A university engineering club enters a yearly contest in which a remotely driven machine digs simulated lunar soil, carries it across an arena and delivers it to a collecting bin. It needs a tracked lunar regolith mining robot that students can build, repair and clean between runs in a teaching workshop with plain machines. One is built a year.

The soil is a fine, abrasive powder that gets into everything. The arena has soft ground, small craters and stones, but the ground in front of the bin is level. The drivers sit in another room and see only what the robot shows them. They must know when it stands square against the bin. A judge must be able to stop it by hand at any moment, and must be able to read the energy used afterwards, even when the robot has been stopped. Dust must not reach the electrics, and a single worn or broken piece must be replaceable without scrapping the rest.

| Need | Target or limit |
|---|---|
| Number built | 1 a year |
| Size at the start, length x width x height | 1,500 x 750 x 750 mm |
| Mass, empty | 80 kg at most |
| Payload in one trip | 65 kg of soil at about 1.5 kg per litre |
| Travel speed, loaded | 0.3 m/s or more |
| Digging depth below the surface | 60 mm or more |
| Bin | rim 400 mm above ground |
| Time to unload | 30 s at most |
| Supply | on board, 24 V, 900 W for 10 minutes |
| Emergency stop | red button, 40 mm or more across, stops all motion |

**Design reasoning**

**What 65 kg of powder asks for**

At 1.5 kg per litre the load is 43 litres. I estimate the machine at 45 kg, so it moves 110 kg, or 1,080 N. If soft soil resists with a quarter of the weight, driving takes 270 N. Turning on the spot, with 450 mm of track on the ground and a friction of 0.7, takes 0.7 x 1,080 x 0.45 / 4 = 85 N m. That is 132 N a track at 646 mm between tracks. Digging takes whatever pull is left.

**Where the load sits**

A front loader bucket is the simplest digger. With 65 kg centred 300 mm ahead of the front road wheel, it pulls the nose down with 19,500 kg mm. The machine's own 45 kg, centred over the tracks, holds with 45 x 225 = 10,100. It falls over. The load must lie between the tracks, so something has to lift soil into a hopper.

I choose a bucket ladder: two 08B chains with eighteen scoops, 306 mm wide, at 65 degrees from level. The chain runs at 80 rpm x 26 teeth x 12.7 mm = 0.44 m/s, which brings five scoops a second. Filled only a quarter, 0.06 litres each, they deliver 43 litres in about two and a half minutes.

**One cradle that tips**

A conveyor could empty the hopper, but it adds a belt, rollers and a motor in the dust. Instead the hopper tips rearward over its own lip. Hopper and ladder form one cradle that turns on the top rear tube, so the scoops stay in line with the hopper at every angle.

Two 2,000 N screw actuators push the arms, from 5 degrees below level to 91 above. At level their lever is 279 mm, giving 1,116 N m. The load, 418 mm ahead of the axis, asks 267, and the cradle with its ladder roughly 110. The lever shrinks to 48 mm when fully tipped. That leaves 191 N m against about 150 if nothing has slid out yet. The screws lock themselves, so a power cut drops nothing.

The arms turn on 15.9 mm stainless stub shafts. At the actuators' peak of 2,330 N, acting 29.5 mm outside the tube's end, a shaft sees 69 N m, or 175 MPa.

**Driving a belt that is full of sand**

A plain drum would need tension. With 103 degrees of wrap and a dusty friction of 0.3, the peak pull of 627 N a track needs about 1,500 N in the tight side. I use positive drive: hard rubber lugs on the belt and a lantern wheel of nine tubes, with open gaps through which sand falls.

The geared motor gives 20 N m, 32 at its current limit. At the belt's 51 mm radius that is 392 N a track. At 75 rpm the belt runs 0.40 m/s. If one lantern tube takes all of the peak, each end carries 410 N on 13.4 mm, or 40 MPa.

Welding moves the drive brackets, so no bearing seat is cut in them. The bearings sit in separate housings that float 0.5 mm each way and are screwed tight with the shaft in place.

**Getting the ladder into the ground**

The ladder slides 100 mm along its own line on four acetal shoes, pushed by two 500 N actuators. Its motor gives 19 N m, or 360 N at the chain. The foot wheels have a plain tread, since teeth would pack with sand, and run on sealed bearings behind lip seals.

Steering in the cut pushes the ladder sideways with some 270 N. The cheeks are only 2.3 mm sheet, so a tie between the guides makes both share the thrust. A rubbing bar on each cheek, 1.2 mm inside the frame's rail, passes it to the frame. Digging also lifts the hopper's rear, so its two saddles reach under the top tube.

The ladder moves and the hopper doesn't, so the hopper's front wall is in two parts: a fixed pan, and a spill plate that rides with the ladder. Felt wipers close the gaps.

**Materials and methods for a single machine**

With one built a year, nothing justifies a mould or die. The frame is mostly 6061 tube, sawn, coped or bent, and TIG welded. The diagonals, lower tubes and front stays have 4.8 mm walls because they carry the track in bending. Hopper, scoops and cleats are 5052 sheet, laser cut and bent where needed, as it bends without cracking. Ladder plates, guides and brackets are milled from plate. Road wheels, idlers, foot wheels, shoes and chain rails are acetal, which runs dry. Shafts are turned. Small covers and mounts are printed, and the covers over the digger are clear polycarbonate, so that a jam can be seen.

Motors, actuators, chains, sprockets, bearings, lugs, battery, controllers and switchgear are bought.

**Power, stop and leads**

The 25.6 V, 7.5 Ah battery holds 192 Wh; the run asks 150. With every drive at its limit the current is 80 A, under a 90 A fuse. Each controller has its own fused pair.

The stop button has two contacts. One drops the main contactor, the other cuts the converter that feeds the electronics. Only the energy meter stays live. Releasing the button moves nothing until a separate reset is pressed.

Leads to the cradle loop round the tip axis, and the ladder motor's leads roll in a loop beside the guide. At the electronics housing, leads are laid with their plugs on into open notches, which split grommets and a gasket close. Two cameras give the drivers their view, and two wire feelers at the rear tell them that the machine stands square.

**Building and servicing it**

The frame is welded first, then come drives, electrics and sensors. The cradle is welded and riveted on its own. The ladder is built complete, hangs in notches in the cheeks by four dowels, and is then shimmed and screwed. The cradle goes on, its two shafts and four pins go in, and wheels and belts follow. A belt comes off sideways with the tensioner drawn back and the outer wheels removed. With the hopper tipped, the fuses are reached from the front. Two props from the workshop's kit hold the cradle up meanwhile, not the actuators alone. Each is 215 mm of 25 x 25 x 3 mm aluminium channel, strapped over an actuator's bare rod between its body and its eye. They hold the cradle at 44 degrees and take some 300 N each. They work at half tip because, fully tipped, a push from the front could topple the machine.

**Check against the brief**

- Number built: met; no piece needs a mould or die.
- Plain machines: met for sawing, turning, milling, bending and welding. A workshop without a laser for aluminium must order the sheet cut.
- Length: met, about 1,260 mm from the hopper's lip to the bump sensor.
- Width: missed. It is 790 mm over the encoder caps and about 800 over their leads. The belts alone are 738, but the axle ends stand 772 apart. Encoders and axle ends must both come in before the robot is entered.
- Height: missed. The hood stands at 799 mm, because the scoops swing 100 mm round a head axis at 690. The cradle can sink only about 1 degree before the scoops touch a hard floor. A lower head would cost hopper volume. The ladder must be shortened to bring the hood down by more than 49 mm, as welding needs some room, and rim and radio must come under 750; where the hopper regains its volume has to be worked out.
- Mass: met on the estimate of 45 kg; to be weighed.
- Payload: to be tested. The hopper should hold about 44 litres, or 66 kg, but the first heap is only some 56 kg. It takes two part tips and topping up to reach 65.
- Speed: met, 0.40 m/s at the belt, so a quarter may be lost to slip.
- Digging depth: met. The slide lowers the scoops by 91 mm and they start 14 above ground, so 77 mm.
- Bin: height met, as the tipped lip ends 443 mm up. The tipped lip stands 179 mm behind the rear axle and both feelers 151, so the lip is 28 mm past the rim's face when the wires touch. Wires of 188 mm would have to bend by 9 before the lip came over the rim. How much soil a thick rim catches is to be tested.
- Unloading: 300 mm at 15 mm/s is 20 s, and somewhat more as the controller slows the end; to be tested loaded.
- Supply: met, 192 Wh against 150.
- Stop: the button's size is met, at 50 mm. Its reach isn't shown at every angle: at about 34 degrees of tip the far arm passes 33 mm outboard of it. That has to be tried with the power off, and the button moved clear of the arm if a hand is blocked or can be pinched. It cuts the power to every drive, but the tracks have no holding brake, so how far they roll on is to be tested. Each track motor needs a spring-applied brake that grips when the power goes, and the lower controllers must make room for it. The ladder has no brake either, so how far its scoops run on is to be tested too.
- Dust kept from the electrics: missed. The electronics housing, the switchgear box and the meter's box have gaskets, but the five motor controllers and both cameras are open boards, and the radio box draws in air with a fan. They must be cleaned after each run. The controllers need a gasketed box cooled through its wall, the cameras closed cases, and the radio box a gasket and no vents; their heat has to be tested.
- Energy reading after a stop: met. The meter stays live, and a judge reads it through its box's clear lid. Under an opaque one, four screws would have to come out first.
- Standing square: to be tested. Both feelers reach equally far back, as 5 mm between them would be half a degree; how alike their switches trip has to be seen at the bin.
- Single pieces replaceable: met for what wears, such as belts, lugs, wheels and rails. Frame and cradle are welded, so damage there means cutting and welding.

Two limits remain for the drivers. The scoops clear the ground by only 14 mm, so the cradle must be raised a few degrees for travel. Fully tipped and empty, the robot should stand on a backward slope of no more than about 8 degrees, so it unloads only on level ground. A tilt sensor on the control board is there to bar a full tip anywhere else; its setting has to be worked out.

**Open points**

The model that follows has none of these changes yet.

- Holding up its release: brakes, the tilt sensor's setting, width, height, sealed controllers, cameras and radio box.

design.py (build123d, millimetres) builds the pieces and their assembly, and ends with product, the parts list, where each made piece names the folder of its shop programs. Part 1 of 5:

FILE: design.py
"""Tracked regolith miner: two tracks, and a cradle with hopper and bucket ladder that tips about the top rear tube."""
from math import acos, atan2, cos, degrees, hypot, pi, radians, sin, sqrt, tan, tau

from build123d import *


# x runs forward from the rear axle. Pairs are listed near side (-y) first.
SIDES = (-1, 1)
X, Y, Z = Vector(1, 0, 0), Vector(0, 1, 0), Vector(0, 0, 1)
CUT = Mode.SUBTRACT

# Stock
SHIM, THIN, MEDIUM, SHEET, GUSSET_T, SHELF_T, PLATE = 0.91, 1.52, 1.9, 2.28, 3.04, 6.35, 9.53
TUBE, BEAM_D, LOWER_D, BRACE_D = 25.4, 28.575, 34.925, 22.225
WALL, BEAM_WALL, HEAVY_WALL = 2.1, 3.2, 4.8
VENT_D, VENT_AT = 3, 85  # each closed tube breathes while it is welded
PRINT_WALL, LEAD, QUARTER = 2.5, 0.5, 6.35
SMALL_BEARING, LARGE_BEARING = (8, 22, 7), (15, 28, 7)  # 608 and 6902: bore, outside, width
JOURNAL, WHEEL_SEAT = SMALL_BEARING[0] - 0.02, SMALL_BEARING[1] - 0.08  # only the ring that turns is tight
SHAFT_SEAT = LARGE_BEARING[1] + 0.02  # H7; the ring is set with retaining compound
SHAFT_JOURNAL, HUB_FIT = LARGE_BEARING[0] + 0.01, LARGE_BEARING[0] + 0.03  # k6 for the bearing; the keyed hubs slide over it

# Holes for fasteners: ISO 273 medium clearance, pilots for tapping screws in plastics
M3_CLEAR, M4_CLEAR, M5_CLEAR, M6_CLEAR, QUARTER_CLEAR = 3.4, 4.5, 5.5, 6.6, 6.8
SMALL_PILOT, LARGE_PILOT, BOARD_HOLE = 2.3, 3.4, 3.2
RIVET_HOLE, PIN_HOLE, GROMMET_HOLE = 3.3, 8.3, 14

# Frame
TRACK_Y, POST_Y, ARM_Y, BRACE_Y = 323, 210, 255, 150
TIP, BEAM = Vector(-58, 0, 555), Vector(76, 0, 233)
TOP_HALF, HUB_L, HUB_BORE, BUSH_FLANGE, TIP_SHAFT_D = 225.5, 54, 19, 1.7, 15.875
TIP_SHAFT_END = 284.5  # leaves the welded cradle 0.8 of end play each way
TIP_SHAFT_L, TIP_BORE, TIP_BORE_L, TIP_GROOVE_Y, TIP_GROOVE = 124, 16, 72, 170, (13, 6)
RAIL_SLOPE, RAIL_L, STAY_ON_RAIL, BRACE_ON_RAIL = -2, 570, 150, 255
AXLE_Z, WHEEL_X = 56, (0, 220, 450)
LOWER_TAIL, KINK_X, KINK, KINK_R, IDLER_REACH, RAM_OUT = 16, 300, 7, 200, 350, 80
DIAGONAL_X, STAY_ON_LOWER, TAIL_AT, RAM_BOLT_AT = 232, 112, 50, 118
PAD_AT, PAD_L, PAD_ARC, PAD_START = 87, 58, 135, 50
SLEEVE_D, SLEEVE_HOLE, AXLE_D, AXLE_HOLE, RAM_NOSE = 14.287, 14.5, 9.525, 9.6, 20
M6_DEPTH, M4_DEPTH = 19, 12  # of blind holes
SHELF_Z, SHELF_REAR, SHELF_Y = 280, -38, (125, 272)

# Tracks
WHEEL_R, IDLER_R, WHEEL_W, SPOKES = 40, 63.5, 12.7, 8
TRACK_HALF, AXLE_THREAD, AXLE_PIN_AT, AXLE_PIN_D = 46, 16, 60, 2
WHEEL_HUB, WHEEL_HOLE, WHEEL_SPACER = (30, 24), 13, 7
WHEEL_STACK = 2 * SMALL_BEARING[2] + WHEEL_SPACER
SLEEVE_HALF, SLEEVE_SHOULDER = TRACK_HALF - WHEEL_STACK, TRACK_HALF - WHEEL_HUB[1] - 1
DRIVE, DRIVE_R = Vector(6, 0, 249), 49.5
LANTERN_PINS, PIN_D, PIN_BORE, PIN_CIRCLE, PIN_L = 9, 12.7, 9.5, 39, 70
LANTERN_WEB, LANTERN_HOLE = 15.875, 12.8
LANTERN_HUB, LANTERN_SPIGOT, LANTERN_SEAT = (37, 50), 34, 20
LANTERN_BORE = LANTERN_SEAT + 0.02
BAND_T = 3
CLEATS, CLEAT_W, CLEAT_L, CLEAT_PHASE = 52, 25.4, 88, 0.14
GROUSER_H = AXLE_Z - WHEEL_R - BAND_T
LUG_Y, EDGE_Y, LUG_D, LUG_H, LUG_STUD = 21.3, 35.5, 23, 12, 8
BRACKET_IN, BRACKET_SLOT, BEAM_HOLE = TRACK_HALF - PLATE, 0.54, 28.8
MOTOR_FLANGE, MOTOR_HOLES, CAP_CIRCLE = (57, 5), 47.1, 26  # the flange has the holes of NEMA 23
# The drive bearings sit in housings that are bored on the bench. These float 0.5 each way in the welded brackets, and are screwed tight
# with the shaft in place
SEAT_SPIGOT, SEAT_HOLE, SEAT_FLANGE, SEAT_CIRCLE, OUTER_FLANGE = 34, 35, 3, 24.5, (51, 13.5)
MOTOR_FACE, CAP_SEAT, BEAM_HALF = TRACK_HALF + SEAT_FLANGE, 7, TRACK_Y + TRACK_HALF + 2
SEAT_DEPTH, SEAT_PILOT = LARGE_BEARING[2] + 0.2, 26  # the two shoulders locate the shaft, with 0.4 to spare for the weld
# DIN 6885 keys: width, length, place, shaft. 32 N m press the first with 69 MPa in steel, the second with 33 in aluminium
DRIVE_KEYS = ((5, 36, -68, 15), (6, 45, 0, LANTERN_SEAT))
DRIVE_SHAFT_END, MAGNET_END, MAGNET, WASHER_T = 52.5, 60.5, (6, 3), 2.5
HOLDER_THREAD, HOLDER_DEPTH, HOLDER_FLATS, RING_FACE = (10, 1), 12.5, (16, 8), 18.5
MARKER_AT, MARKER_CLAMP = 206, -80

# Cradle
ARM_SLOPE, ARM_STRAIGHT, ARM_BEND, ARM_R, ARM_ROLL, ARM_EAR = 14, 405, 40, 110, 16, 6
# The pins are 400 apart at -5 degrees and 700 at 91: the actuators' end switches and end stops close the range, 6.5 short of dead centre.
FOOT_PIN, TOP_PIN = Vector(84, 0, 267), Vector(322, 0, 619)
CHEEK_Y, FLOOR_Z = 170, 125
LIP, APEX, SEAM = Vector(-143, -93, 678), Vector(447, -CHEEK_Y, 88), Vector(323, -CHEEK_Y, 447)
RIM = ((-150, 690), (110, 755))
LAP, SEAM_RIVETS, SEAM_START, SEAM_PITCH, WELD_LEDGE = 22, 12, 145, 37, 1.5
LAP_FOOT, LAP_KNEE = 16, 140  # the lap runs down to the floor, where it is narrower and welded tight
# Under the arm the lap leans back and widens, to spread the arm's pull into the hopper's side.
LAP_WAIST, LAP_WING, WING_RIVETS = 572, (190, 654), ((266, 572), (242, 602), (218, 632), (222, 676))
SADDLE_Y, SADDLE_SCREW, SADDLE_SLOPE, SADDLE_SEAT = 88, 23, 135, TUBE + 0.6
JAW_REACH, JAW_T, JAW_LEAD = 6, 9, 2  # the saddle's jaw: past the top tube's middle, thickness at its tip, lead-in
COVER_T, FABRIC_T, TRIM_T = 2, 0.5, 1.5
HOOD, CROWN_R = ((838, 233), (522, 816), (235, 760)), 140
COVER_REAR = ((250, 684), (506, 684), (506, 598), (406, 598), (524, 236))
COVER_SCREWS = ((538, 256), (470, 430), (428, 578), (300, 694))
DUST_SEAL, LOWER_SEAL, SEAL_SLOPE = (205, 13, 3), 40, 108
FOOT_PLATE, FOOT_WINDOW = ((456, 149), (467, 137), (558, 151), (550, 198), (523, 204)), ((477, 148), (526, 193), (541, 158))
FOOT_RIVETS, FOOT_SCREW = ((468, 147), (541, 175), (537, 193)), (508, 151)
BEARER = (PLATE, 31.75)
BEARER_SCREW = FOOT_SCREW[1] - FLOOR_Z - BEARER[1] / 2
STRAP_AT, STRAP_SLOPE, STRAP_L, STRAP_W, STRAP_HOLES = Vector(427, 0, 193), 70, 117, 22.225, (40, 97)
DOUBLER_RIVETS, DOUBLER_SCREW = ((328, 550), (328, 570), (328, 590)), (285, 560)
RADIO_AT, RADIO, RADIO_FEET = (185, 82), (140, 124, 37), (-45, 25)
FAN_AT, FAN_D, FAN_EAR, FAN_EAR_ANGLE = (-78, -27), 36, (20.5, 7, 3), 47  # the ear: reach, diameter, thickness
RADIO_LID_T, COWL_FOOT, COWL_SEAT = 3, 18, 3

# Ladder
FOOT, LADDER_SLOPE = Vector(718, 0, 114), 65
CHAIN_PITCH, CHAIN_TEETH, CHAIN_LINKS, SCOOPS = 12.7, 26, 126, 18  # ISO 606 08B-1
CHAIN_R = CHAIN_PITCH / 2 / sin(pi / CHAIN_TEETH)
HEAD_AT = (CHAIN_LINKS - CHAIN_TEETH) / 2 * CHAIN_PITCH
CHAIN_Y, LINK_HALF, CHAIN_PIN, PIN_GROOVE = 110, 5.9, (4.45, 12.7), (3.2, 10.7, 0.65)  # the groove takes DIN 6799 3.2
SCOOP_HALF, SCOOP_UP, SCOOP_LINKS, SCOOP_END_Y = 153, 17.5, 4, CHAIN_Y + 8.3
SCOOP, LIP_BEVEL, LIP_LAND = ((16, 0), (-20, 0), (-18, 17), (-4, 32), (12, 35)), 30, 0.5  # its outside, from toe to lip
SCOOP_SPAN = SCOOP_LINKS * CHAIN_PITCH
# The hopper's front wall is the pan and, above it, a spill plate that rides just under the scoops' throw. The last of a load is dug
# with the ladder drawn up and the cradle dipped by 4 degrees, in a cut of 39: the hopper then holds 44 litres level, 66 kg at 1.5 kg a
# litre. The first heap is 56 kg; two tips to 50 degrees slide it to the rear and make room for the rest.
SPILL_BACK, SPILL_TOP, SPILL_WING, SPILL_HALF = 113, 606, (430, 485), CHEEK_Y - 3
SPILL_FOOT = SPILL_WING[1] + 4
WIPER_T, WIPER_W, WIPER_GAP, WIPER_OUT = 3, 15, 2.5, CHEEK_Y + 1  # felt, squeezed 0.5 between plate and pan, and 1 against each cheek
LADDER_IN, TIE_D = 87.5, 19.05
LADDER_OUT, GUIDE_IN = LADDER_IN + PLATE, CHEEK_Y - SHIM - PLATE
TIES_AT, SHOES_AT, DEPTH = (130, 400), (250, 510), 100
PAN_BACK, PAN_TOP = SPILL_BACK + WIPER_GAP + THIN, SPILL_TOP - DEPTH
# Steering in the cut pushes the ladder aside with 270 N. A tie between the guides shares that between both cheeks, and a rib on each
# carries it back through the pan to the floor bearer: they give about 1.
GUIDE_TIE_AT, GUIDE_TIE_D, GUIDE_TIE_SPIGOT = 275, 14.287, (10, 9)
RIB_AT, RIB_H, RIB_ENDS, CHEEK_LOW = 114, 12, (-170, 28), 110
STUD_LOW, STUD_HIGH, STUD_OFF, STUD_SHOULDER, STUD_L = 75, 330, 24, 25, 39.5
DEPTH_Y = (LADDER_OUT + GUIDE_IN) / 2
GUIDE_SCREWS = [(a, n) for a in (SHOES_AT[0] - DEPTH, SHOES_AT[1]) for n in (-16.5, 16.5)]
CHEEK_SCREWS, SHIMS_AT = [*GUIDE_SCREWS, (GUIDE_TIE_AT, 0)], (SHOES_AT[0] - DEPTH, GUIDE_TIE_AT, SHOES_AT[1])
GUIDE_DOWELS, DOWEL, DOWEL_HOLE, CHEEK_FRONT = ((205, 16.5), (455, 16.5)), (6, 12), 5.98, 30
RAIL_PADS, RAIL_SEAT, WEAR_RAIL = (88, 241, 394, 547), 40, (511, 30)
RAIL_MIDDLE = sum(RAIL_PADS) / len(RAIL_PADS)
RAIL_HOLES = [(a - RAIL_MIDDLE, 0) for a in RAIL_PADS]
RETURN_T, RETURN_W, RETURN_OFF, RETURN_SPACER, RETURN_RAMP, M4_SINK = 4, 28, 7, 19, (2, 30), 9.4  # the ramp: height and angle
GUARD, GUARD_BACK, GUARD_OUT, GUARD_SCREWS, GUARD_PORT = (368, 535), 38, 160, ((400, -20), (515, -20)), (482, -14)
SPILL_RIVETS = ((SPILL_WING[0] + 10, -52), (SPILL_WING[1] - 10, -52))
GUIDE_CLIPS, CLIP_OFF, GUARD_CLIP, CLIP_T = (490, 420), 15, (452, -28), 1.2
CLIP_HOLES = [(a, s * CLIP_OFF) for a in GUIDE_CLIPS for s in SIDES]
GUARD_HOLES = [(a, s * n) for a, n in (*GUARD_SCREWS, GUARD_CLIP) for s in SIDES]
HEAD_MOTOR_W, HEAD_MOTOR_HOLES, HEAD_SHAFT_D, HEAD_SHAFT_HALF = 70, 40, 19.05, CHAIN_Y + 8
HEAD_MOTOR_Y = HEAD_MOTOR_W / 2 - LADDER_IN
HEAD_KEYS = (*[(5, 18, s * (CHAIN_Y - 2.5), 15) for s in SIDES], (6, 30, HEAD_MOTOR_Y, HEAD_SHAFT_D))
TAKE_UP_Y, TAKE_UP_D, LADDER_TAIL = LADDER_IN + PLATE / 2, 14, 24

# Electrics, on the panel between the uprights
HOUSING_AT, HOUSING, BASE_H, RING_H, LID_H = -167, (256, 174), 22, 24, 22
LID_CREST, LID_SLOPE, LID_SCREWS = 14, 10, (124, 160)
HOUSING_BOLTS = (228, 144)
GASKET_T, GASKET_GAP = 1.5, 1  # the posts meet when the foam is squeezed by a third
GROMMETS, NOTCH_DEPTH = ((-30, 1), (95, 1), (-95, -1), (25, -1), (95, -1)), 9  # from the joint down to a grommet's middle
GROMMET_Z = BASE_H - GASKET_GAP - NOTCH_DEPTH
LARGE_GROMMET = 18  # a network plug passes it
BOARD, BOARD_AT, BOARD_HOLES, BOSS_H = (156, 66), (40, -28), (148, 58), 11
COMPUTER_AT, COMPUTER_HOLES, CONVERTER_AT, CONVERTER_HOLES = (-75, -17), (49, 58), (52, 34), 62
PORT_FACE, PORT_PITCH, PORT_Z, RESET_Y, RESET_M, RESET_L = 42.5, 18, 9, 50, 7, 19
USB_PLUG, NETWORK_PLUG = ((12, 4.5, 9), (16, 8, 24)), ((11.7, 8, 9), (14, 10, 24))  # USB A and RJ45: shell, then grip
POWER_AT, POWER, POWER_BOLTS = (173, -128), (88, 62, 41), ((-26, -21), (1, -21))
POWER_STEP = 20
POWER_SCREWS = ((-38, -25), (-38, 25), (38, -25), (38, 25))
CONTROLLERS, CONTROLLER_HOLES = ((163, -210), (-163, -210), (-66, -298), (0, -298), (66, -298)), 52
CONTROLLER, CONTROLLER_BOARD = (54, 40, 26), PRINT_WALL - SHIM
CONTROLLER_SPACER = 3  # nylon spacers keep the open boards' solder joints off the bare panel
CONTROLLER_TOP = CONTROLLER_SPACER + CONTROLLER[2]
SUPPLY_PLUG, BATTERY_PLUG = ((13.5, 6, 7), (16, 8, 16)), ((18.5, 8, 10), (21, 10, 22))  # XT60 and XT90: shell, then grip
# The switchgear has a box of its own on the panel's front, under the hopper
GEAR_AT, GEAR, GEAR_LID_T, GEAR_LEAD_Z = -199, (280, 126, 54), 3, 28
TAB_T, DECK_H, TERMINAL_L, RING_LUG = 4, 13, 10, (12, 1.5, 22, 7.5)  # the lug: palm's width and thickness, reach, barrel
FUSE_AT, FUSE_HOLES, FUSE_POLES = (-92, -13), ((0, -33), (0, 33)), ((0, -15), (0, 15))  # ISO 8820-5 MIDI: 41 long, holes 30 apart
CONTACTOR_AT, CONTACTOR, CONTACTOR_HOLES = (-34, 18), (46, 45, 40), ((-29, 0), (29, 0))
SHUNT_AT, SHUNT_HOLES, SHUNT_POLES = (-48, -26), ((-20, 11), (20, -11)), ((-13, 0), (13, 0))
BLOCK_AT, BLOCK, BLOCK_POLES, WAY_PITCH = (72, 6), (124, 64), ((-40, 20), (0, 20)), 20
TRAY_AT, TRAY_RIM, BATTERY, STRAP_Y = 75, 12, (82, 216, 72), 55  # 24 cells of size 26650
STOP_Y, STOP_LEAN, STOP_SEAT, STOP_EARS = 184, 42, 22, 52
FEELER_X, FEELER_Y, FEELER_Z, FEELER_D = -27, 196, 322, 2.5
FEELER_PATH = ((20, 42, 10), (100, 172, 28), (80, 0, 0))  # straight, then bend and radius; they touch with the lip 28 past the rim's face
FAR_FEELER_PATH = (FEELER_PATH[0], (FEELER_PATH[1][0], 150, 28), (6, 0, 0))  # the same reach
FAR_OUT, FAR_DROP, FAR_DROOP = 18, 9, 2  # the far switch sits right on its mount's pillar
MOUNT_SCREWS, MOUNT_FOOT, REAR_CAMERA_Y = (175, 236), 11, 157
MAIN_LEAD_D, MOTOR_LEAD_D, TIP_LEAD_D, DEPTH_LEAD_D = 6.4, 4.6, 3.2, 5.6  # 10, 4 and 1.5 mm2; 2 x 0.75 with 3 x 0.14
BUNDLE = ((14.8, -5.6), (15.9, 0), (14.8, 5.6))  # three leads side by side on a tube
CHEEK_PORTS = ((475, 609), (494, 618))  # inside the scoops' path at every depth
SOCKET_PITCH, SOCKET_ROW = 16, 26
BOOM_D, BOOM_L, BOOM_IN = 9.525, 385, 25


# ---------------------------------------------------------------- places and features

def at(origin, z, x=None):
    return Location(Plane(origin, x_dir=x, z_dir=z))


def heading(angle):
    """A direction in the side view, raised from forward."""
    return Vector(cos(radians(angle)), 0, sin(radians(angle)))


def side_view(origin, angle=0):
    """A frame whose XY is the side view, turned by angle; its z points to the near side."""
    return at(origin, -Y, heading(angle))


def outward(point, side, y):
    """At y from the middle, with z pointing out of that side."""
    return at(Vector(point) + Y * side * y, Y * side, X)


def spot(place, x=0, y=0, z=0):
    return (place * Pos(x, y, z)).position


def up(height):
    return Pos(0, 0, height)


def corners(width, height, centre=(0, 0)):
    return [(centre[0] + a * width / 2, centre[1] + b * height / 2) for b in SIDES for a in SIDES]


def outline(points, radius=0):
    with BuildSketch(mode=Mode.PRIVATE) as sketch:
        with BuildLine():
            Polyline(*points, close=True)
        make_face()
        if radius:
            fillet(sketch.vertices(), radius)
    return sketch.sketch


def half_section(*points):
    """Radius and height of a turned piece's corners."""
    return Plane.XZ * outline(points)


def steps(start, *lands, bore=0, lead=LEAD, eased=()):
    """The half section of a stepped shaft or bush: each land's diameter and end, with lead-ins at both ends and on the eased lands."""
    points, z = [], start
    for k, (d, end) in enumerate(lands):
        first = k == 0 or k in eased and d > lands[k - 1][0]
        last = k == len(lands) - 1 or k in eased and d > lands[k + 1][0]
        points += [(d / 2 - lead, z), (d / 2, z + lead)] if first else [(d / 2, z)]
        points += [(d / 2, end - lead), (d / 2 - lead, end)] if last else [(d / 2, end)]
        z = end
    return half_section((bore / 2, start), *points, (bore / 2, z))


def slab(sketch, z0, z1, mode=Mode.ADD):
    extrude(up(z0) * sketch, z1 - z0, dir=Z, mode=mode)


def block(width, height, z0, z1, centre=(0, 0), radius=0, mode=Mode.ADD):
    a, b, c, d = corners(width, height, centre)
    slab(outline([a, b, d, c], radius), z0, z1, mode)


def bosses(places, d, z0, z1, mode=Mode.ADD):
    with Locations(*places), Locations(up((z0 + z1) / 2)):
        Cylinder(d / 2, z1 - z0, mode=mode)


def holes(places, d, z0=-20, z1=20):
    bosses(places, d, z0, z1, CUT)


def lead_ins(mouths, d):
    """Chamfers the mouths of bores; z points out of each."""
    with Locations(*mouths):
        Cone(d / 2 - LEAD, d / 2 + 3 * LEAD, 4 * LEAD, mode=CUT)


def both_ends(z0, z1):
    return [up(z0) * FLIP, up(z1)]


def keyseats(keys):
    for width, length, place, shaft in keys:
        with BuildSketch(Plane.YZ.offset(shaft / 2 - key_depth(width)), mode=Mode.PRIVATE) as seat, Locations((0, place)):
            SlotOverall(length, width, rotation=90)
        extrude(seat.sketch, width, mode=CUT)


def key_depth(width):
    return width / 2 + 0.5


def keyway_top(width, bore):
    return bore / 2 + width - key_depth(width) + 0.3


def keyway(width, bore, z0, z1):
    top = keyway_top(width, bore)
    block(top, width, z0, z1, (top / 2, 0), mode=CUT)


def clipped(points, origin, way):
    kept = []
    for p, q in zip(points, points[1:] + points[:1]):
        a, b = (p - origin).dot(way), (q - origin).dot(way)
        kept += [p] * (a >= 0) + ([p + (q - p) * (a / (a - b))] if a * b < 0 else [])
    return kept


def flanged(thickness, radius, normal, base, *flanges):
    """Sheet metal: a base panel, thickened along normal, and flanges (parent, corners) whose first two corners lie on the fold.
    A flange may name a radius of its own after its corners."""
    panels, normals, folds = [[Vector(p) for p in base]], [Vector(normal).normalized()], []
    for parent, points, *own in flanges:
        points, n, inside = [Vector(p) for p in points], normals[parent], own[0] if own else radius
        root, edge = points[0], (points[1] - points[0]).normalized()
        middles = [sum(panel, Vector()) / len(panel) - root for panel in (panels[parent], points)]
        back, on = [(m - edge * m.dot(edge)).normalized() for m in middles]
        angle = atan2(on.dot(n), -on.dot(back))
        reach = inside + thickness if angle > 0 else -inside
        setback = reach * tan(angle / 2)
        panels[parent] = clipped(panels[parent], root + back * setback, back)
        panels.append(clipped(points, root + on * setback, on))
        normals.append(n * cos(angle) + back * sin(angle))
        folds.append((parent, root, edge, back, on, angle, reach, setback))
    solids = [Solid.extrude(Face(Wire.make_polygon(panel)), n * thickness) for panel, n in zip(panels, normals)]
    for child, (parent, root, edge, back, on, angle, reach, setback) in enumerate(folds, 1):
        spans = [[(p - root).dot(edge) for p in panels[k] if abs((p - root).dot(way) - setback) < 1e-6]
                 for k, way in ((parent, back), (child, on))]
        a, b = [root + back * setback + edge * end for end in (max(map(min, spans)), min(map(max, spans)))]
        n = normals[parent]
        section = Face(Wire.make_polygon([a, b, b + n * thickness, a + n * thickness]))
        solids.append(Solid.revolve(section, abs(degrees(angle)), Axis(a + n * reach, n.cross(back) * angle)))
    add(solids)


def runs(wheels):
    """Outward direction and length of each straight of a belt that goes anticlockwise round wheels (x, y, radius)."""
    found = []
    for (x0, y0, r0), (x1, y1, r1) in zip(wheels, wheels[1:] + wheels[:1]):
        apart = hypot(x1 - x0, y1 - y0)
        found.append((atan2(y1 - y0, x1 - x0) - acos((r0 - r1) / apart), sqrt(apart ** 2 - (r0 - r1) ** 2)))
    return found


def wraps(wheels):
    straights = runs(wheels)
    return [(straights[k - 1][0], (straights[k][0] - straights[k - 1][0]) % tau) for k in range(len(wheels))]


def loop(wheels, offset=0):
    """The face inside a belt round the wheels."""
    def rim(k, angle):
        x, y, r = wheels[k % len(wheels)]
        return x + (r + offset) * cos(angle), y + (r + offset) * sin(angle)

    edges = []
    for k, (start, wrap) in enumerate(wraps(wheels)):
        edges.append(Edge.make_three_point_arc(rim(k, start), rim(k, start + wrap / 2), rim(k, start + wrap)))
        edges.append(Edge.make_line(rim(k, start + wrap), rim(k + 1, start + wrap)))
    return Face(Wire(edges))


def loop_length(wheels, offset):
    return sum(run + (wheel[2] + offset) * wrap for wheel, (_, wrap), (_, run) in zip(wheels, wraps(wheels), runs(wheels)))


def stations(wheels, offset, count, phase=0):
    """Even places round a belt, from where it meets its first wheel: z outward, x clockwise."""
    places = []
    for k in range(count):
        left = (k + phase) * loop_length(wheels, offset) / count
        for (x, y, r), (start, wrap), (_, run) in zip(wheels, wraps(wheels), runs(wheels)):
            arc = (r + offset) * wrap
            if left < arc + run:
                a = start + min(left, arc) / (r + offset)
                places.append(at((x, y, 0), (cos(a), sin(a), 0), (sin(a), -cos(a), 0)) * Pos(min(arc - left, 0), 0, r))
                break
            left -= arc + run
    return places


def bent_path(moves):
    """A centre line in XY that starts along x: straights, each followed by a bend to the left."""
    edges, here = [], Location()
    for straight, angle, radius in moves:
        edges.append(Edge.make_line(spot(here), spot(here, straight)))
        here = here * Pos(straight, 0)
        if angle:
            half, whole = [here * Pos(0, radius) * Rot(0, 0, a) * Pos(0, -radius) for a in (angle / 2, angle)]
            edges.append(Edge.make_three_point_arc(spot(here), spot(half), spot(whole)))
            here = whole
    return Wire(edges)


def other_hand(piece, about=Plane.XY):
    with BuildPart() as part:
        add(piece)
        mirror(about=about, mode=Mode.REPLACE)
    return part.part


HERE, FLIP, ALONG_X, ALONG_Y = [Location()], Rot(180, 0, 0), Rot(0, 90, 0), Rot(-90, 0, 0)
KINK_AT = Vector(KINK_X, 0, AXLE_Z)
IDLER = KINK_AT + heading(KINK) * IDLER_REACH
AXLES = [Vector(x, 0, AXLE_Z) for x in WHEEL_X] + [IDLER]
TRACK = [(DRIVE.X, DRIVE.Z, DRIVE_R), (WHEEL_X[0], AXLE_Z, WHEEL_R), (WHEEL_X[2], AXLE_Z, WHEEL_R), (IDLER.X, IDLER.Z, IDLER_R)]
BAND_MIDDLE = BAND_T / 2
CLEAT_AT = stations(TRACK, BAND_MIDDLE, CLEATS, CLEAT_PHASE)
BAND_JOINT, SPLICE = 15, (9, 28)  # the band is spliced after this cleat: fingers and their length
CHAIN = [(HEAD_AT, 0, CHAIN_R), (0, 0, CHAIN_R)]
HALF_CHAIN = ([Vector(HEAD_AT, 0) - Y.rotate(Axis.Z, 360 * k / CHAIN_TEETH) * CHAIN_R for k in range(CHAIN_TEETH // 2)]
              + [Vector(HEAD_AT - k * CHAIN_PITCH, CHAIN_R) for k in range((CHAIN_LINKS - CHAIN_TEETH) // 2)])
CHAIN_PINS, FIRST_SCOOP = HALF_CHAIN + [Vector(HEAD_AT, 0) - pin for pin in HALF_CHAIN], 6
SCOOP_PINS = [[CHAIN_PINS[(FIRST_SCOOP + k * CHAIN_LINKS // SCOOPS + n) % CHAIN_LINKS] for n in (0, SCOOP_LINKS)] for k in range(SCOOPS)]
SCOOP_AT = [at(lead, Z.cross(lead - trail), lead - trail) * Pos(-SCOOP_SPAN / 2, 0, SCOOP_UP) for lead, trail in SCOOP_PINS]
LONG_PINS = [Pos(pin) for pins in SCOOP_PINS for pin in pins]
DIAGONAL_FOOT = Vector(DIAGONAL_X, 0, AXLE_Z)
TAIL = BEAM + (DIAGONAL_FOOT - BEAM).normalized() * TAIL_AT
RAIL_WAY, UPRIGHT_WAY = heading(RAIL_SLOPE), (TIP - BEAM).normalized()
RAIL = at(BEAM, heading(RAIL_SLOPE + 90), RAIL_WAY)
PANEL = at(TIP, UPRIGHT_WAY.cross(Y), -Y) * up(SHEET / 2)
LADDER = at(FOOT, Y, heading(180 - LADDER_SLOPE))
STOP = at(TIP + Y * STOP_Y, heading(90 - STOP_LEAN), heading(-STOP_LEAN))
WALL_NORMAL = heading(45)
HOPPER = at((LIP.X, 0, LIP.Z), WALL_NORMAL, heading(-45))
SADDLE_H = (LIP - TIP).dot(WALL_NORMAL)
SEAM_WAY = (SEAM - APEX).normalized()
FLARE = (APEX - LIP).cross(SEAM_WAY).normalized()
HOPPER_SIDE = at(LIP, FLARE, APEX - LIP)
LAP_WAY = FLARE.cross(SEAM_WAY)

# Frame tubes of the near side: diameter, and for each end its node, the axis and diameter of the tube met there, and the ears' trim
STRUTS = {
    "upright": (TUBE, (BEAM - Y * POST_Y, Y, BEAM_D, 9), (TIP - Y * POST_Y, Y, TUBE, 6)),
    "rail": (BEAM_D, (BEAM - Y * POST_Y, Y, BEAM_D, 9), (BEAM - Y * POST_Y + RAIL_WAY * RAIL_L, Y, 0, 0)),
    "diagonal": (BEAM_D, (BEAM - Y * TRACK_Y, Y, BEAM_D, 7), (DIAGONAL_FOOT - Y * TRACK_Y, X, LOWER_D, 12)),
    "stay": (TUBE, (BEAM - Y * POST_Y + RAIL_WAY * STAY_ON_RAIL, RAIL_WAY, BEAM_D, 7),
             (KINK_AT - Y * TRACK_Y + heading(KINK) * STAY_ON_LOWER, heading(KINK), LOWER_D + 2 * MEDIUM, 13)),
    "brace": (BRACE_D, (BEAM - Y * POST_Y + RAIL_WAY * BRACE_ON_RAIL, RAIL_WAY, BEAM_D, 10), (TIP - Y * BRACE_Y, Y, TUBE, 8)),
}


def strut_frame(name, side=-1):
    _, (a, *_), (b, *_) = STRUTS[name]
    a, b = [Vector(p.X, -side * p.Y, p.Z) for p in (a, b)]
    way = (b - a).normalized()
    return at(a, Y - way * way.Y, way)


def strut_ends(name):
    """For each end, in the tube's own frame: the node, the axis and diameter of its cope, and where the saw cuts."""
    plane, ends = Plane(strut_frame(name)), []
    for inward, (node, axis, d, trim) in zip((1, -1), STRUTS[name][1:]):
        centre = plane.to_local_coords(node)
        ends.append((centre, plane.to_local_coords(node + axis) - centre, d, centre.X + inward * trim))
    return ends


def on_flare(x, z):
    """A point on the outside of the hopper's near side."""
    return Vector(x, LIP.Y - ((x - LIP.X) * FLARE.X + (z - LIP.Z) * FLARE.Z) / FLARE.Y, z)


def on_seam(z):
    return APEX + SEAM_WAY * ((z - APEX.Z) / SEAM_WAY.Z)


def far(point):
    return Vector(point.X, -point.Y, point.Z)


def sided(point, side):
    return far(point) if side > 0 else point


def seam_rivets(side):
    first = on_seam(SEAM_START) + LAP_WAY * (LAP / 2 + 2)
    points = [first + SEAM_WAY * SEAM_PITCH * k for k in range(SEAM_RIVETS)] + [on_flare(*p) for p in WING_RIVETS]
    return [at(sided(point + FLARE * SHEET, side), sided(FLARE, side)) for point in points]


def strap_screws(side):
    return [outward(STRAP_AT + heading(STRAP_SLOPE) * a, side, CHEEK_Y) * FLIP for a in STRAP_HOLES]


def hood_rivets():
    places = []
    for a, b, shares in ((*HOOD[:2], (0.05, 0.24, 0.43, 0.62, 0.81)), (*HOOD[1:], (0.45, 0.75))):
        a, b = Vector(a), Vector(b)
        places += [a + (b - a) * share + Z.cross(b - a).normalized() * 14 for share in shares]
    return [(p.X, p.Y) for p in places]


# ---------------------------------------------------------------- frame

def make_cross_tube():
    with BuildPart() as part:
        Cylinder(BEAM_D / 2, 2 * BEAM_HALF)
        Hole(BEAM_D / 2 - BEAM_WALL)
    return part.part


def make_tube_plug():
    r = BEAM_D / 2 - BEAM_WALL + 0.25
    with BuildPart() as part:
        revolve(half_section((0, -12), (r - 0.5, -12), (r, -11.5), (r, 0), (r - 2, 0), (r - 4, -2), (2, -2), (1.5, 0), (0, 0)), Axis.Z)
    return part.part


def make_top_tube():
    ends = both_ends(-TOP_HALF, TOP_HALF)
    with BuildPart() as part:
        Cylinder(TUBE / 2, 2 * TOP_HALF)
        Hole(TUBE / 2 - HEAVY_WALL)
        holes(ends, TIP_BORE, -TIP_BORE_L, 0)  # reamed in line after welding
        lead_ins(ends, TIP_BORE)
        holes([up(s * TIP_GROOVE_Y) * ALONG_X * FLIP for s in SIDES], 5, 0, TUBE)  # M5, for the shafts' set screws
        holes([up(STOP_Y) * ALONG_X], 5, 0, TUBE)  # M5, for the stop saddle
    return part.part


def make_strut(name, cross_hole=0, wall=WALL):
    d, ends = STRUTS[name][0], strut_ends(name)
    with BuildPart() as part:
        with BuildSketch(Plane.YZ.offset(ends[0][3])):
            Circle(d / 2)
            Circle(d / 2 - wall, mode=CUT)
        extrude(amount=ends[1][3] - ends[0][3])
        for centre, axis, cope, _ in ends:
            if cope:
                holes([at(centre, axis)], cope, -60, 60)
        holes([(VENT_AT, 0)], VENT_D, 0, d)
        if cross_hole:
            holes([(cross_hole, 0)], SLEEVE_HOLE)
    return part.part


def make_upright():
    return make_strut("upright")


def make_rail():
    return make_strut("rail")


def make_diagonal():
    return make_strut("diagonal", TAIL_AT, HEAVY_WALL)


def make_near_stay():
    """It carries the track's front in bending when an idler climbs a rock, so it has the heavy wall"""
    return make_strut("stay", wall=HEAVY_WALL)


def make_far_stay():
    return other_hand(make_near_stay())


def make_near_brace():
    return make_strut("brace")


def make_far_brace():
    return other_hand(make_near_brace())


KINK_SETBACK = KINK_R * tan(radians(KINK / 2))
LOWER_PATH = ((LOWER_TAIL + KINK_X - KINK_SETBACK, KINK, KINK_R), (IDLER_REACH - RAM_OUT - KINK_SETBACK, 0, 0))
RAM_BOLT = IDLER - heading(KINK) * RAM_BOLT_AT
FRONT_DROP = (WHEEL_X[2] - KINK_X) * sin(radians(KINK))


def make_lower_tube():
    """The track's peak pull bends it with 204 N m at the diagonal's weld: 67 MPa."""
    with BuildPart() as part:
        with BuildSketch(Plane.YZ.offset(-LOWER_TAIL)):
            Circle(LOWER_D / 2)
            Circle(LOWER_D / 2 - HEAVY_WALL, mode=CUT)
        sweep(path=Pos(-LOWER_TAIL, 0) * bent_path(LOWER_PATH))
        holes([(x, 0) for x in WHEEL_X[:2]], SLEEVE_HOLE)
        holes([(WHEEL_X[2], 0)], AXLE_HOLE)  # drilled through the front sleeve after welding; it stays within the wall
        holes([(RAM_BOLT.X, RAM_BOLT.Z - AXLE_Z)], M6_CLEAR)
    return part.part


def make_stay_pad():
    """Spreads the stay's foot on the lower tube."""
    with BuildPart() as part:
        with BuildSketch(Plane.YZ), Locations((0, (LOWER_D + MEDIUM) / 2)):
            Rectangle(PAD_L, MEDIUM)
        revolve(axis=Axis.Y, revolution_arc=PAD_ARC)
    return part.part


def sleeve_section(d):
    return steps(-SLEEVE_HALF, (12, -SLEEVE_SHOULDER), (d, SLEEVE_SHOULDER), (12, SLEEVE_HALF), bore=AXLE_HOLE, lead=0.3)


def make_axle_sleeve():
    with BuildPart() as part:
        revolve(sleeve_section(SLEEVE_D), Axis.Z)
    return part.part


def make_front_sleeve():
    """The front axle passes under the kinked tube, in a saddle that is welded all round."""
    with BuildPart() as part:
        revolve(sleeve_section(TUBE), Axis.Z)
        holes([Pos(0, FRONT_DROP) * ALONG_X], LOWER_D)
    return part.part


def make_tail_sleeve():
    with BuildPart() as part:
        revolve(steps(-BRACKET_IN, (SLEEVE_D, BRACKET_IN)), Axis.Z)
        holes([up(BRACKET_IN), FLIP * up(BRACKET_IN)], 6, -M6_DEPTH, 0)  # M6
    return part.part


def make_actuator_lug():
    foot = FOOT_PIN - BEAM
    with BuildPart() as part:
        with BuildSketch():
            add(loop([(0, 0, 14), (foot.X, foot.Z, 12)]))
            Rectangle(40, 18, mode=CUT)
            Circle(BEAM_D / 2, mode=CUT)
        extrude(amount=GUSSET_T)
        holes([(foot.X, foot.Z)], PIN_HOLE)
    return part.part


def make_shelf():
    """Over the gearmotor; its notch is welded to the upright."""
    lean = (TIP.X - BEAM.X) / (TIP.Z - BEAM.Z)
    notch = BEAM.X + (SHELF_Z + SHELF_T - BEAM.Z) * lean - TUBE / 2 * (hypot(1, lean) - 1)
    inner, outer = SHELF_Y
    with BuildPart() as part:
        slab(outline([(SHELF_REAR, inner), (10, inner), (notch - 3, POST_Y - 22), (notch - 3, POST_Y + 22), (-14, POST_Y + 24),
                      (-14, outer), (SHELF_REAR, outer)], 4), 0, SHELF_T)
        holes([(notch, POST_Y)], TUBE)
        holes([(FEELER_X, y) for y in (*MOUNT_SCREWS, REAR_CAMERA_Y)], 4.8)
    return part.part


def panel_bolts():
    return (corners(*HOUSING_BOLTS, (0, HOUSING_AT)), [(POWER_AT[0] + x, POWER_AT[1] + y) for x, y in POWER_BOLTS],
            [(x, y + s * CONTROLLER_HOLES / 2) for x, y in CONTROLLERS for s in SIDES])


def make_panel():
    half, low = POST_Y - TUBE / 2, BEAM_D / 2 - (TIP - BEAM).length
    with BuildPart() as part:
        right = [(105, low), (105, -258), (half, -258), (half, -225), (190, -225), (190, -190), (half, -190), (half, -125), (190, -125),
                 (190, -86)]
        slab(outline(right + [(-x, y) for x, y in reversed(right)], 3), -SHEET, 0)
        block(190, 110, -SHEET, 0, (0, HOUSING_AT), 15, CUT)
        holes([p for group in panel_bolts() for p in group], M4_CLEAR)
    return part.part


def make_battery_tray():
    half, reach, rim = BATTERY[0] / 2 + SHEET, POST_Y + 8, POST_Y - 30
    with BuildPart() as part:
        flanged(SHEET, SHEET, -Z, [(-half, -reach, 0), (half, -reach, 0), (half, reach, 0), (-half, reach, 0)],
                *[(0, [(x, -rim, 0), (x, rim, 0), (x, rim, TRAY_RIM), (x, -rim, TRAY_RIM)]) for x in (-half, half)])
    return part.part


# ---------------------------------------------------------------- tracks

def make_spoked_wheel(radius, rim, spoke):
    """Its hub reaches inward for two bearings, which take the lugs' side thrust in a turn as a couple of 540 N"""
    hub_d, hub_l = WHEEL_HUB
    with BuildPart() as part:
        with BuildSketch() as web:
            Circle(radius - rim)
            Circle(hub_d / 2 + 0.5, mode=CUT)
            with PolarLocations(0, SPOKES // 2, angular_range=180):
                Rectangle(2 * radius, spoke, mode=CUT)
            fillet(web.vertices(), 2.6)
        windows = extrude(amount=WHEEL_W, mode=Mode.PRIVATE)
        bosses(HERE, 2 * radius, 0, WHEEL_W)
        add(windows, mode=CUT)
        bosses(HERE, hub_d, WHEEL_W - hub_l, 0)
        holes(HERE, WHEEL_HOLE)  # smaller than the sleeve's shoulder, so the wheel can't walk off its bearings
        holes(HERE, WHEEL_SEAT, WHEEL_W - WHEEL_STACK)  # 608 seat
        lead_ins([up(WHEEL_W)], WHEEL_SEAT)
    return part.part


def make_road_wheel():
    return make_spoked_wheel(WHEEL_R, 5, 4)


def make_idler():
    return make_spoked_wheel(IDLER_R, 7, 5)


def make_axle():
    shoulder, seat, end = SLEEVE_HALF - 0.5, TRACK_HALF + 1, TRACK_HALF + 1 + AXLE_THREAD
    with BuildPart() as part:
        revolve(steps(-end, (8, -seat), (JOURNAL, -shoulder), (AXLE_D, shoulder), (JOURNAL, seat), (8, end), lead=0.7, eased=[2]),
                Axis.Z)  # M8 ends
        holes([up(s * AXLE_PIN_AT) * ALONG_X for s in SIDES], AXLE_PIN_D)
    return part.part


def make_hub_washer(d=30):
    """Shields the bearing; its boss bears on the inner ring only."""
    with BuildPart() as part:
        revolve(steps(0, (12, 1), (d, WASHER_T), bore=SMALL_BEARING[0] + 0.1, lead=0.3), Axis.Z)
    return part.part


def make_idler_washer():
    return make_hub_washer(24)


def make_wheel_spacer():
    with BuildPart() as part:
        revolve(steps(0, (12, WHEEL_SPACER), bore=SMALL_BEARING[0] + 0.1, lead=0.3), Axis.Z)
    return part.part


def make_idler_hub():
    with BuildPart() as part:
        revolve(sleeve_section(LOWER_D), Axis.Z)
        holes([ALONG_X], RAM_NOSE)  # for the ram's nose
    return part.part


RAM_M, RAM_PITCH, RAM_THREAD, RAM_SLOT, RAM_SLOT_AT = 24, 1.5, (-92, -18), (33, M6_CLEAR), 3 - RAM_BOLT_AT
RING_NUT_L, RING_NUT_H, RING_NUT_SKIRT, SPANNER_HOLE = 46, 16, 28, (4, 3.5)
NUT_LOCK, *SPANNER_HOLES = [up(RING_NUT_H / 2) * Rot(0, 0, 60 * k) * ALONG_X * up(LOWER_D / 2) for k in range(6)]


def make_tension_ram():
    """Slides 16 back and 10 forward in the lower tube; the nut on its M24 x 1.5 thread pushes the idlers forward"""
    pilot = LOWER_D - 2 * HEAVY_WALL - 0.4
    with BuildPart() as part:
        revolve(steps(-150, (pilot, RAM_THREAD[0] - 4), (21.6, RAM_THREAD[0]), (RAM_M, RAM_THREAD[1]), (RAM_NOSE - 0.1, 13), lead=1,
                      eased=[2]), Axis.Z)
        holes([ALONG_X], AXLE_HOLE)
        with BuildSketch(Plane.YZ), Locations((0, RAM_SLOT_AT)):
            SlotOverall(*RAM_SLOT, rotation=90)
        extrude(amount=20, both=True, mode=CUT)
    return part.part


def make_tension_nut():
    """As thick as the tube. A hook spanner takes it in the open, 72 behind the idlers' axle; its skirt keeps grit off the thread."""
    d, depth = SPANNER_HOLE
    with BuildPart() as part:
        revolve(steps(0, (LOWER_D, RING_NUT_L), bore=RAM_M), Axis.Z)
        holes(HERE, RING_NUT_SKIRT, RING_NUT_H, RING_NUT_L)
        drilled = revolve(half_section((0, -depth), (d / 2, 0.3 * d - depth), (d / 2, 1), (0, 1)), Axis.Z, mode=Mode.PRIVATE)
        with Locations(*SPANNER_HOLES):
            add(drilled, mode=CUT)
        holes([NUT_LOCK], 5, -8, 0)  # M5
    return part.part


def make_lug():
    """A hard rubber dome, bonded to a steel plate with an M4 stud. Its foot guides the wheels; the lantern's pins roll over its flank."""
    with BuildPart() as part:
        with BuildSketch(Plane.XZ):
            with BuildLine():
                foot = Polyline((0, LUG_H), (0, -LUG_STUD), (2 - LEAD, -LUG_STUD), (2, LEAD - LUG_STUD), (2, 0), (LUG_D / 2, 0),
                                (LUG_D / 2, LUG_H - LUG_D / 2))
                TangentArc(foot @ 1, foot @ 0, tangent=Y)
            make_face()
        revolve(axis=Axis.Z)
    return part.part


CLEAT_HOLES = ((LUG_Y, M4_CLEAR), (EDGE_Y, RIVET_HOLE))
BAND_HOLES = ((LUG_Y, 4.1), (EDGE_Y, 3))


def make_tread_band():
    """Two-ply conveyor belting, as wide as the wheels stand. At its plies, lugs and lantern wheel both have a pitch of 35.5."""
    with BuildPart() as part:
        extrude(loop(TRACK, BAND_T) - loop(TRACK), TRACK_HALF, both=True)
        for y, d in BAND_HOLES:
            holes([place * Pos(0, s * y) for place in CLEAT_AT for s in SIDES], d, -1, BAND_T + 1)
    return part.part


def cleat_holes():
    for y, d in CLEAT_HOLES:
        holes([(0, s * y) for s in SIDES], d, -1, 3)


def make_flat_cleat():
    with BuildPart() as part:
        block(CLEAT_W, CLEAT_L, 0, THIN, radius=1)
        cleat_holes()
    return part.part


def make_grouser():
    x, y = CLEAT_W / 2, CLEAT_L / 2
    with BuildPart() as part:
        flanged(THIN, THIN, Z, [(-x, -y, 0), (x, -y, 0), (x, y, 0), (-x, y, 0)],
                (0, [(-x, -y, 0), (-x, y, 0), (-x, y, GROUSER_H), (-x, -y, GROUSER_H)]))
        cleat_holes()
    return part.part


MOTOR_SCREWS = [Pos(*corner) for corner in corners(MOTOR_HOLES, MOTOR_HOLES)]
CAP_SCREWS = [Rot(0, 0, a) * Pos(CAP_CIRCLE, 0) for a in (45, 225)]
SEAT_SCREWS = [Rot(0, 0, a) * Pos(SEAT_CIRCLE, 0) for a in (135, 315)]


def make_bracket(inner):
    """Carries one bearing housing of the lantern wheel. Each pair is clamped to a spacer block while it is welded to the cross tube."""
    beam, tail = [((p - DRIVE).X, (p - DRIVE).Z) for p in (BEAM, TAIL)]
    way, half = Vector(tail) - Vector(beam), MOTOR_HOLES / 2
    head = [(half, half, 8), (-half, half, 8), (-half, -half, 8)] if inner else [(0, 0, 34)]
    with BuildPart() as part:
        with BuildSketch() as plate:
            add(loop([*head, (*beam, 21)]))
            add(loop([(*beam, 21), (*tail, 14)]))
            fillet(plate.vertices().sort_by_distance((beam[0] - 10, beam[1] - 22))[0], 20)
            with Locations(Vector(beam) + way * BRACKET_SLOT):
                SlotOverall(20, 10, rotation=degrees(atan2(way.Y, way.X)) + 90, mode=CUT)
        extrude(amount=-PLATE)
        holes(HERE, SEAT_HOLE)
        holes([beam], BEAM_HOLE)
        holes([tail], M6_CLEAR)
        holes([(tail[0], tail[1] - 9.5)], 3)
        holes(MOTOR_SCREWS if inner else CAP_SCREWS, 4)  # M4
        if not inner:
            holes(SEAT_SCREWS, 5)  # M5
    return part.part


def make_near_inner_bracket():
    return make_bracket(True)


def make_far_inner_bracket():
    return other_hand(make_bracket(True))


def make_near_outer_bracket():
    return other_hand(make_bracket(False))


def make_far_outer_bracket():
    return make_bracket(False)


def bearing_housing(side, corner):
    block(side, side, 0, SEAT_FLANGE, radius=corner)
    revolve(steps(-PLATE, (SEAT_SPIGOT, SEAT_FLANGE)), Axis.Z)
    holes(HERE, SHAFT_SEAT, -PLATE, SEAT_DEPTH - PLATE)  # 6902 seat
    holes(HERE, SEAT_PILOT)  # centres the motor or the encoder cap
    lead_ins([up(-PLATE) * FLIP], SHAFT_SEAT)
    lead_ins([up(SEAT_FLANGE)], SEAT_PILOT)


def make_inner_bearing_housing():
    """Clamped between the motor's flange and the bracket"""
    with BuildPart() as part:
        bearing_housing(MOTOR_FLANGE[0], 5)
        holes(MOTOR_SCREWS, 5)
    return part.part

def make_outer_bearing_housing():
    """Under the encoder cap, on two screws of its own"""
    with BuildPart() as part:
        bearing_housing(*OUTER_FLANGE)
        holes(SEAT_SCREWS, 6)
        holes(CAP_SCREWS, 5)
    return part.part


LANTERN_PIN_AT = [Rot(0, 0, 360 * k / LANTERN_PINS) * Pos(PIN_CIRCLE, 0) for k in range(LANTERN_PINS)]


def make_lantern_wheel():
    """The band rides on this plate, between its two rows of lugs."""
    half = LANTERN_WEB / 2
    with BuildPart() as part:
        bosses(HERE, 2 * DRIVE_R, -half, half)
        holes(HERE, LANTERN_SPIGOT)
        lead_ins([up(half)], LANTERN_SPIGOT)
        holes(LANTERN_PIN_AT, LANTERN_HOLE)
    return part.part


def make_lantern_pin():
    """Nine tubes drive the lugs, 0.3 clear. Once the hub is welded they are set in the plate with retaining compound, on a spacer ring."""
    with BuildPart() as part:
        Cylinder(PIN_D / 2, PIN_L)
        Hole(PIN_BORE / 2)
    return part.part


def make_lantern_hub():
    """Goes into the plate up to its shoulder and is welded from both sides"""
    half = LANTERN_HUB[1] / 2
    with BuildPart() as part:
        revolve(steps(-half, (LANTERN_SPIGOT - 0.05, LANTERN_WEB / 2), (LANTERN_HUB[0], half), bore=LANTERN_BORE), Axis.Z)
        lead_ins(both_ends(-half, half), LANTERN_BORE)
        keyway(DRIVE_KEYS[1][0], LANTERN_SEAT, -half, half)
    return part.part


def make_drive_shaft():
    half, ring = LANTERN_HUB[1] / 2, BRACKET_IN + LARGE_BEARING[2]
    with BuildPart() as part:
        revolve(steps(-MOTOR_FACE - 40, (14.98, -ring - 0.5), (SHAFT_JOURNAL, -BRACKET_IN), (RING_FACE, 1.5 - BRACKET_IN),
                      (25, -half), (LANTERN_SEAT, half - 0.5), (SHAFT_JOURNAL, ring - 0.5), (8.4, ring + 1),
                      (HOLDER_THREAD[0], DRIVE_SHAFT_END), eased=[4, 5]), Axis.Z)
        keyseats(DRIVE_KEYS)
    return part.part


HOLDER_L = MAGNET_END - BRACKET_IN - LARGE_BEARING[2]


def make_magnet_holder():
    """A cap nut that clamps bearing, spacer and lantern wheel against the shaft's collar, and carries the encoder's magnet"""
    with BuildPart() as part:
        revolve(steps(0, (RING_FACE, HOLDER_L)), Axis.Z)
        holes(HERE, HOLDER_THREAD[0], 0, HOLDER_DEPTH)  # M10 x 1
        holes([up(HOLDER_L)], MAGNET[0] + 0.1, -MAGNET[1], 0)
        for s in SIDES:
            block(RING_FACE, 4, HOLDER_L - HOLDER_FLATS[1], HOLDER_L, (0, s * (HOLDER_FLATS[0] / 2 + 2)), mode=CUT)
    return part.part


def make_drive_spacer():
    with BuildPart() as part:
        revolve(steps(LANTERN_HUB[1] / 2, (25, BRACKET_IN - 1.5), (RING_FACE, BRACKET_IN), bore=15.5, lead=0.3), Axis.Z)
    return part.part


def make_encoder_cap():
    side, corner = OUTER_FLANGE
    with BuildPart() as part:
        block(56, 56, 0.3, 8, radius=16)
        with BuildSketch(Plane.XY.offset(8)):
            RectangleRounded(56, 56, 16)
        with BuildSketch(Plane.XY.offset(13)):
            RectangleRounded(46, 46, 16)
        with BuildSketch(Plane.XY.offset(18)):
            RectangleRounded(30, 30, 14.5)
        loft()
        bosses(HERE, 28, 18, 26)
        fillet(part.edges().group_by(Axis.Z)[-1], 2)
        bosses([Rot(0, 0, -45) * Pos(17, 0)], 12, 10, 23)  # guards the lead
        block(side + 1, side + 1, 0, SEAT_FLANGE, radius=corner + 0.5, mode=CUT)  # over the bearing housing and its screws
        holes(SEAT_SCREWS, 11, 0, SEAT_FLANGE + 3.2)
        bosses(HERE, SEAT_PILOT - 0.3, 0.3, SEAT_FLANGE)  # centres the cap in the bearing housing
        holes(HERE, 20, -3, 16)
        holes(HERE, 21.2, 16, 27)
        holes(CAP_SCREWS, 5)
        holes(CAP_SCREWS, 8.5, CAP_SEAT, 20)
    return part.part


def make_marker_post():
    """A slanted tube on a saddle that a hose clamp holds to the lower tube."""
    post = at((0, 0, 0), heading(145 - KINK))
    with BuildPart() as part:
        bosses([ALONG_X], LOWER_D + 10, -48, 14)
        bosses([ALONG_X], LOWER_D + 5, MARKER_CLAMP - 7, -48)
        block(200, 60, -30, 3, mode=CUT)
        bosses([post], 21, 20, 152)
        holes([post], 15, 50, 153)
        holes([ALONG_X], LOWER_D, -100, 30)
    return part.part


# ---------------------------------------------------------------- cradle

ARM_DROP = ARM_Y - CHEEK_Y - SHEET
ARM_END = (ARM_DROP / cos(radians(ARM_ROLL)) - ARM_R * (1 - cos(radians(ARM_BEND)))) / sin(radians(ARM_BEND))
ARM_PATH = ((ARM_STRAIGHT - ARM_EAR, ARM_BEND, ARM_R), (ARM_END + 14, 0, 0))
RADIO_SCREWS = [Pos(RADIO_AT[0] + x, -TUBE / 2) * Rot(90, 0, 0) for x in RADIO_FEET]


def make_arm(radio):
    with BuildPart() as part:
        with BuildSketch(Plane.YZ.offset(ARM_EAR)):
            Circle(TUBE / 2)
            Circle(TUBE / 2 - BEAM_WALL, mode=CUT)
        sweep(path=Pos(ARM_EAR, 0) * Rot(-90 - ARM_ROLL, 0, 0) * bent_path(ARM_PATH))
        split(bisect_by=Plane.XY.offset(-ARM_DROP))
        holes(HERE, TUBE)
        holes([(VENT_AT, 0)], VENT_D, -TUBE, 0)
        if radio:
            holes(RADIO_SCREWS, M4_CLEAR, -30, 1)
    return part.part


def make_near_arm():
    return make_arm(True)


def make_far_arm():
    return other_hand(make_arm(False))


def make_arm_hub():
    with BuildPart() as part:
        revolve(steps(-HUB_L / 2, (TUBE, HUB_L / 2), bore=HUB_BORE), Axis.Z)
        lead_ins(both_ends(-HUB_L / 2, HUB_L / 2), HUB_BORE)
    return part.part


def make_pivot_bush():
    with BuildPart() as part:
        revolve(steps(-12, (HUB_BORE + 0.06, 0), (25, BUSH_FLANGE), bore=TIP_BORE, lead=0.3), Axis.Z)
        lead_ins(both_ends(-12, BUSH_FLANGE), TIP_BORE)
    return part.part


def make_tip_shaft():
    """One in each end of the top tube, kept by a set screw in its groove"""
    (root, width), groove = TIP_GROOVE, TIP_GROOVE_Y - TIP_SHAFT_END
    with BuildPart() as part:
        revolve(steps(-TIP_SHAFT_L, (TIP_SHAFT_D, groove - width / 2), (root, groove + width / 2), (TIP_SHAFT_D, 0), lead=1), Axis.Z)
        holes(HERE, 6, -M6_DEPTH, 0)  # M6
    return part.part


def make_end_cap():
    with BuildPart() as part:
        revolve(steps(0, (24, 4), bore=6.6, lead=0.8), Axis.Z)
    return part.part


GUSSET_TOP = [(334, 600), (334, 650), (318, 660), (250, 643), (157, 606)]


def from_pin(points):
    return [(x - TOP_PIN.X, z - TOP_PIN.Z) for x, z in points]


def make_outer_gusset():
    with BuildPart() as part:
        slab(outline(from_pin([(270, 555), (292, 551), (333, 541), *GUSSET_TOP[1:]]), 3), 0, GUSSET_T)
        holes(HERE, PIN_HOLE)
        holes(from_pin(DOUBLER_RIVETS), RIVET_HOLE)
        holes(from_pin([DOUBLER_SCREW]), 5)  # M5
    return part.part


def make_gusset_doubler():
    """Stiffens the outer gusset's free corner."""
    with BuildPart() as part:
        slab(outline(from_pin([(273, 555), (292, 551), (333, 541), (333.5, 610), (311, 610)]), 3), 0, GUSSET_T)
        holes(from_pin(DOUBLER_RIVETS), RIVET_HOLE)
        holes(from_pin([DOUBLER_SCREW]), M5_CLEAR)
    return part.part


def make_inner_gusset():
    with BuildPart() as part:
        slab(outline(from_pin([(296, 552), (296, 478), (318, 452), (358, 500), (362, 556), *GUSSET_TOP]), 3), 0, GUSSET_T)
        holes(HERE, PIN_HOLE)
        with BuildSketch(), Locations(*from_pin([(320, 500)])):
            SlotOverall(70, 10, rotation=86)
        extrude(amount=GUSSET_T, mode=CUT)
    return part.part


def make_clevis_pin():
    grip = TUBE + 2 * GUSSET_T + 0.5
    with BuildPart() as part:
        revolve(steps(-grip - 3, (7.95, -grip - 0.8), (6, -grip), (7.95, 0), (12.5, 2.5)), Axis.Z)  # groove for DIN 6799 6
    return part.part


SADDLES = [at(TIP + Y * s * SADDLE_Y, Y, heading(SADDLE_SLOPE)) for s in SIDES]
SADDLE_SCREWS = [Pos(s * SADDLE_SCREW, SADDLE_H) * ALONG_Y for s in SIDES]


WALL_FOOT = LIP + (APEX - LIP) * ((LIP.Z - FLOOR_Z) / (LIP.Z - APEX.Z))


def seen_in(place, points):
    return [tuple(spot(place.inverse(), *p))[:2] for p in points]


def make_hopper_wall():
    """The sides stand on it, with a ledge outside them for the weld."""
    edge = [p - Y * WELD_LEDGE for p in (WALL_FOOT, LIP)]
    with BuildPart() as part:
        slab(outline(seen_in(HOPPER, edge + [far(p) for p in reversed(edge)])), 0, MEDIUM)
        holes([HOPPER.inverse() * saddle * screw for saddle in SADDLES for screw in SADDLE_SCREWS], M5_CLEAR)
    return part.part


def make_hopper_side():
    rim = [WALL_FOOT, LIP, *[on_flare(*p) for p in RIM], *[on_flare(on_seam(z).X - 1, z) for z in (742, FLOOR_Z)]]
    with BuildPart() as part:
        slab(outline(seen_in(HOPPER_SIDE, clipped(rim, LIP + WALL_NORMAL * MEDIUM, WALL_NORMAL))), -THIN, 0)
        holes([HOPPER_SIDE.inverse() * rivet for rivet in seam_rivets(-1)], RIVET_HOLE)
    return part.part


def make_hopper_pan():
    top = spot(LADDER, PAN_TOP, -PAN_BACK)
    toe = top + heading(-LADDER_SLOPE) * ((top.Z - FLOOR_Z) / sin(radians(LADDER_SLOPE)))
    heel, half = Vector(404, 0, FLOOR_Z), Y * CHEEK_Y
    with BuildPart() as part:
        flanged(THIN, THIN, -Z, [heel - half, toe - half, toe + half, heel + half], (0, [toe - half, toe + half, top + half, top - half]))
        with Locations(*[LADDER * Pos(RIB_AT + QUARTER / 2, -PAN_BACK, s * CHEEK_Y) for s in SIDES]):
            Box(QUARTER + 0.3, 10, 2 * RIB_H, mode=CUT)  # the cheeks' ribs are welded tight into these notches
    return part.part


def through_cheek(points, side=-1, y=CHEEK_Y):
    return [outward((x, 0, z), side, y) for x, z in points]
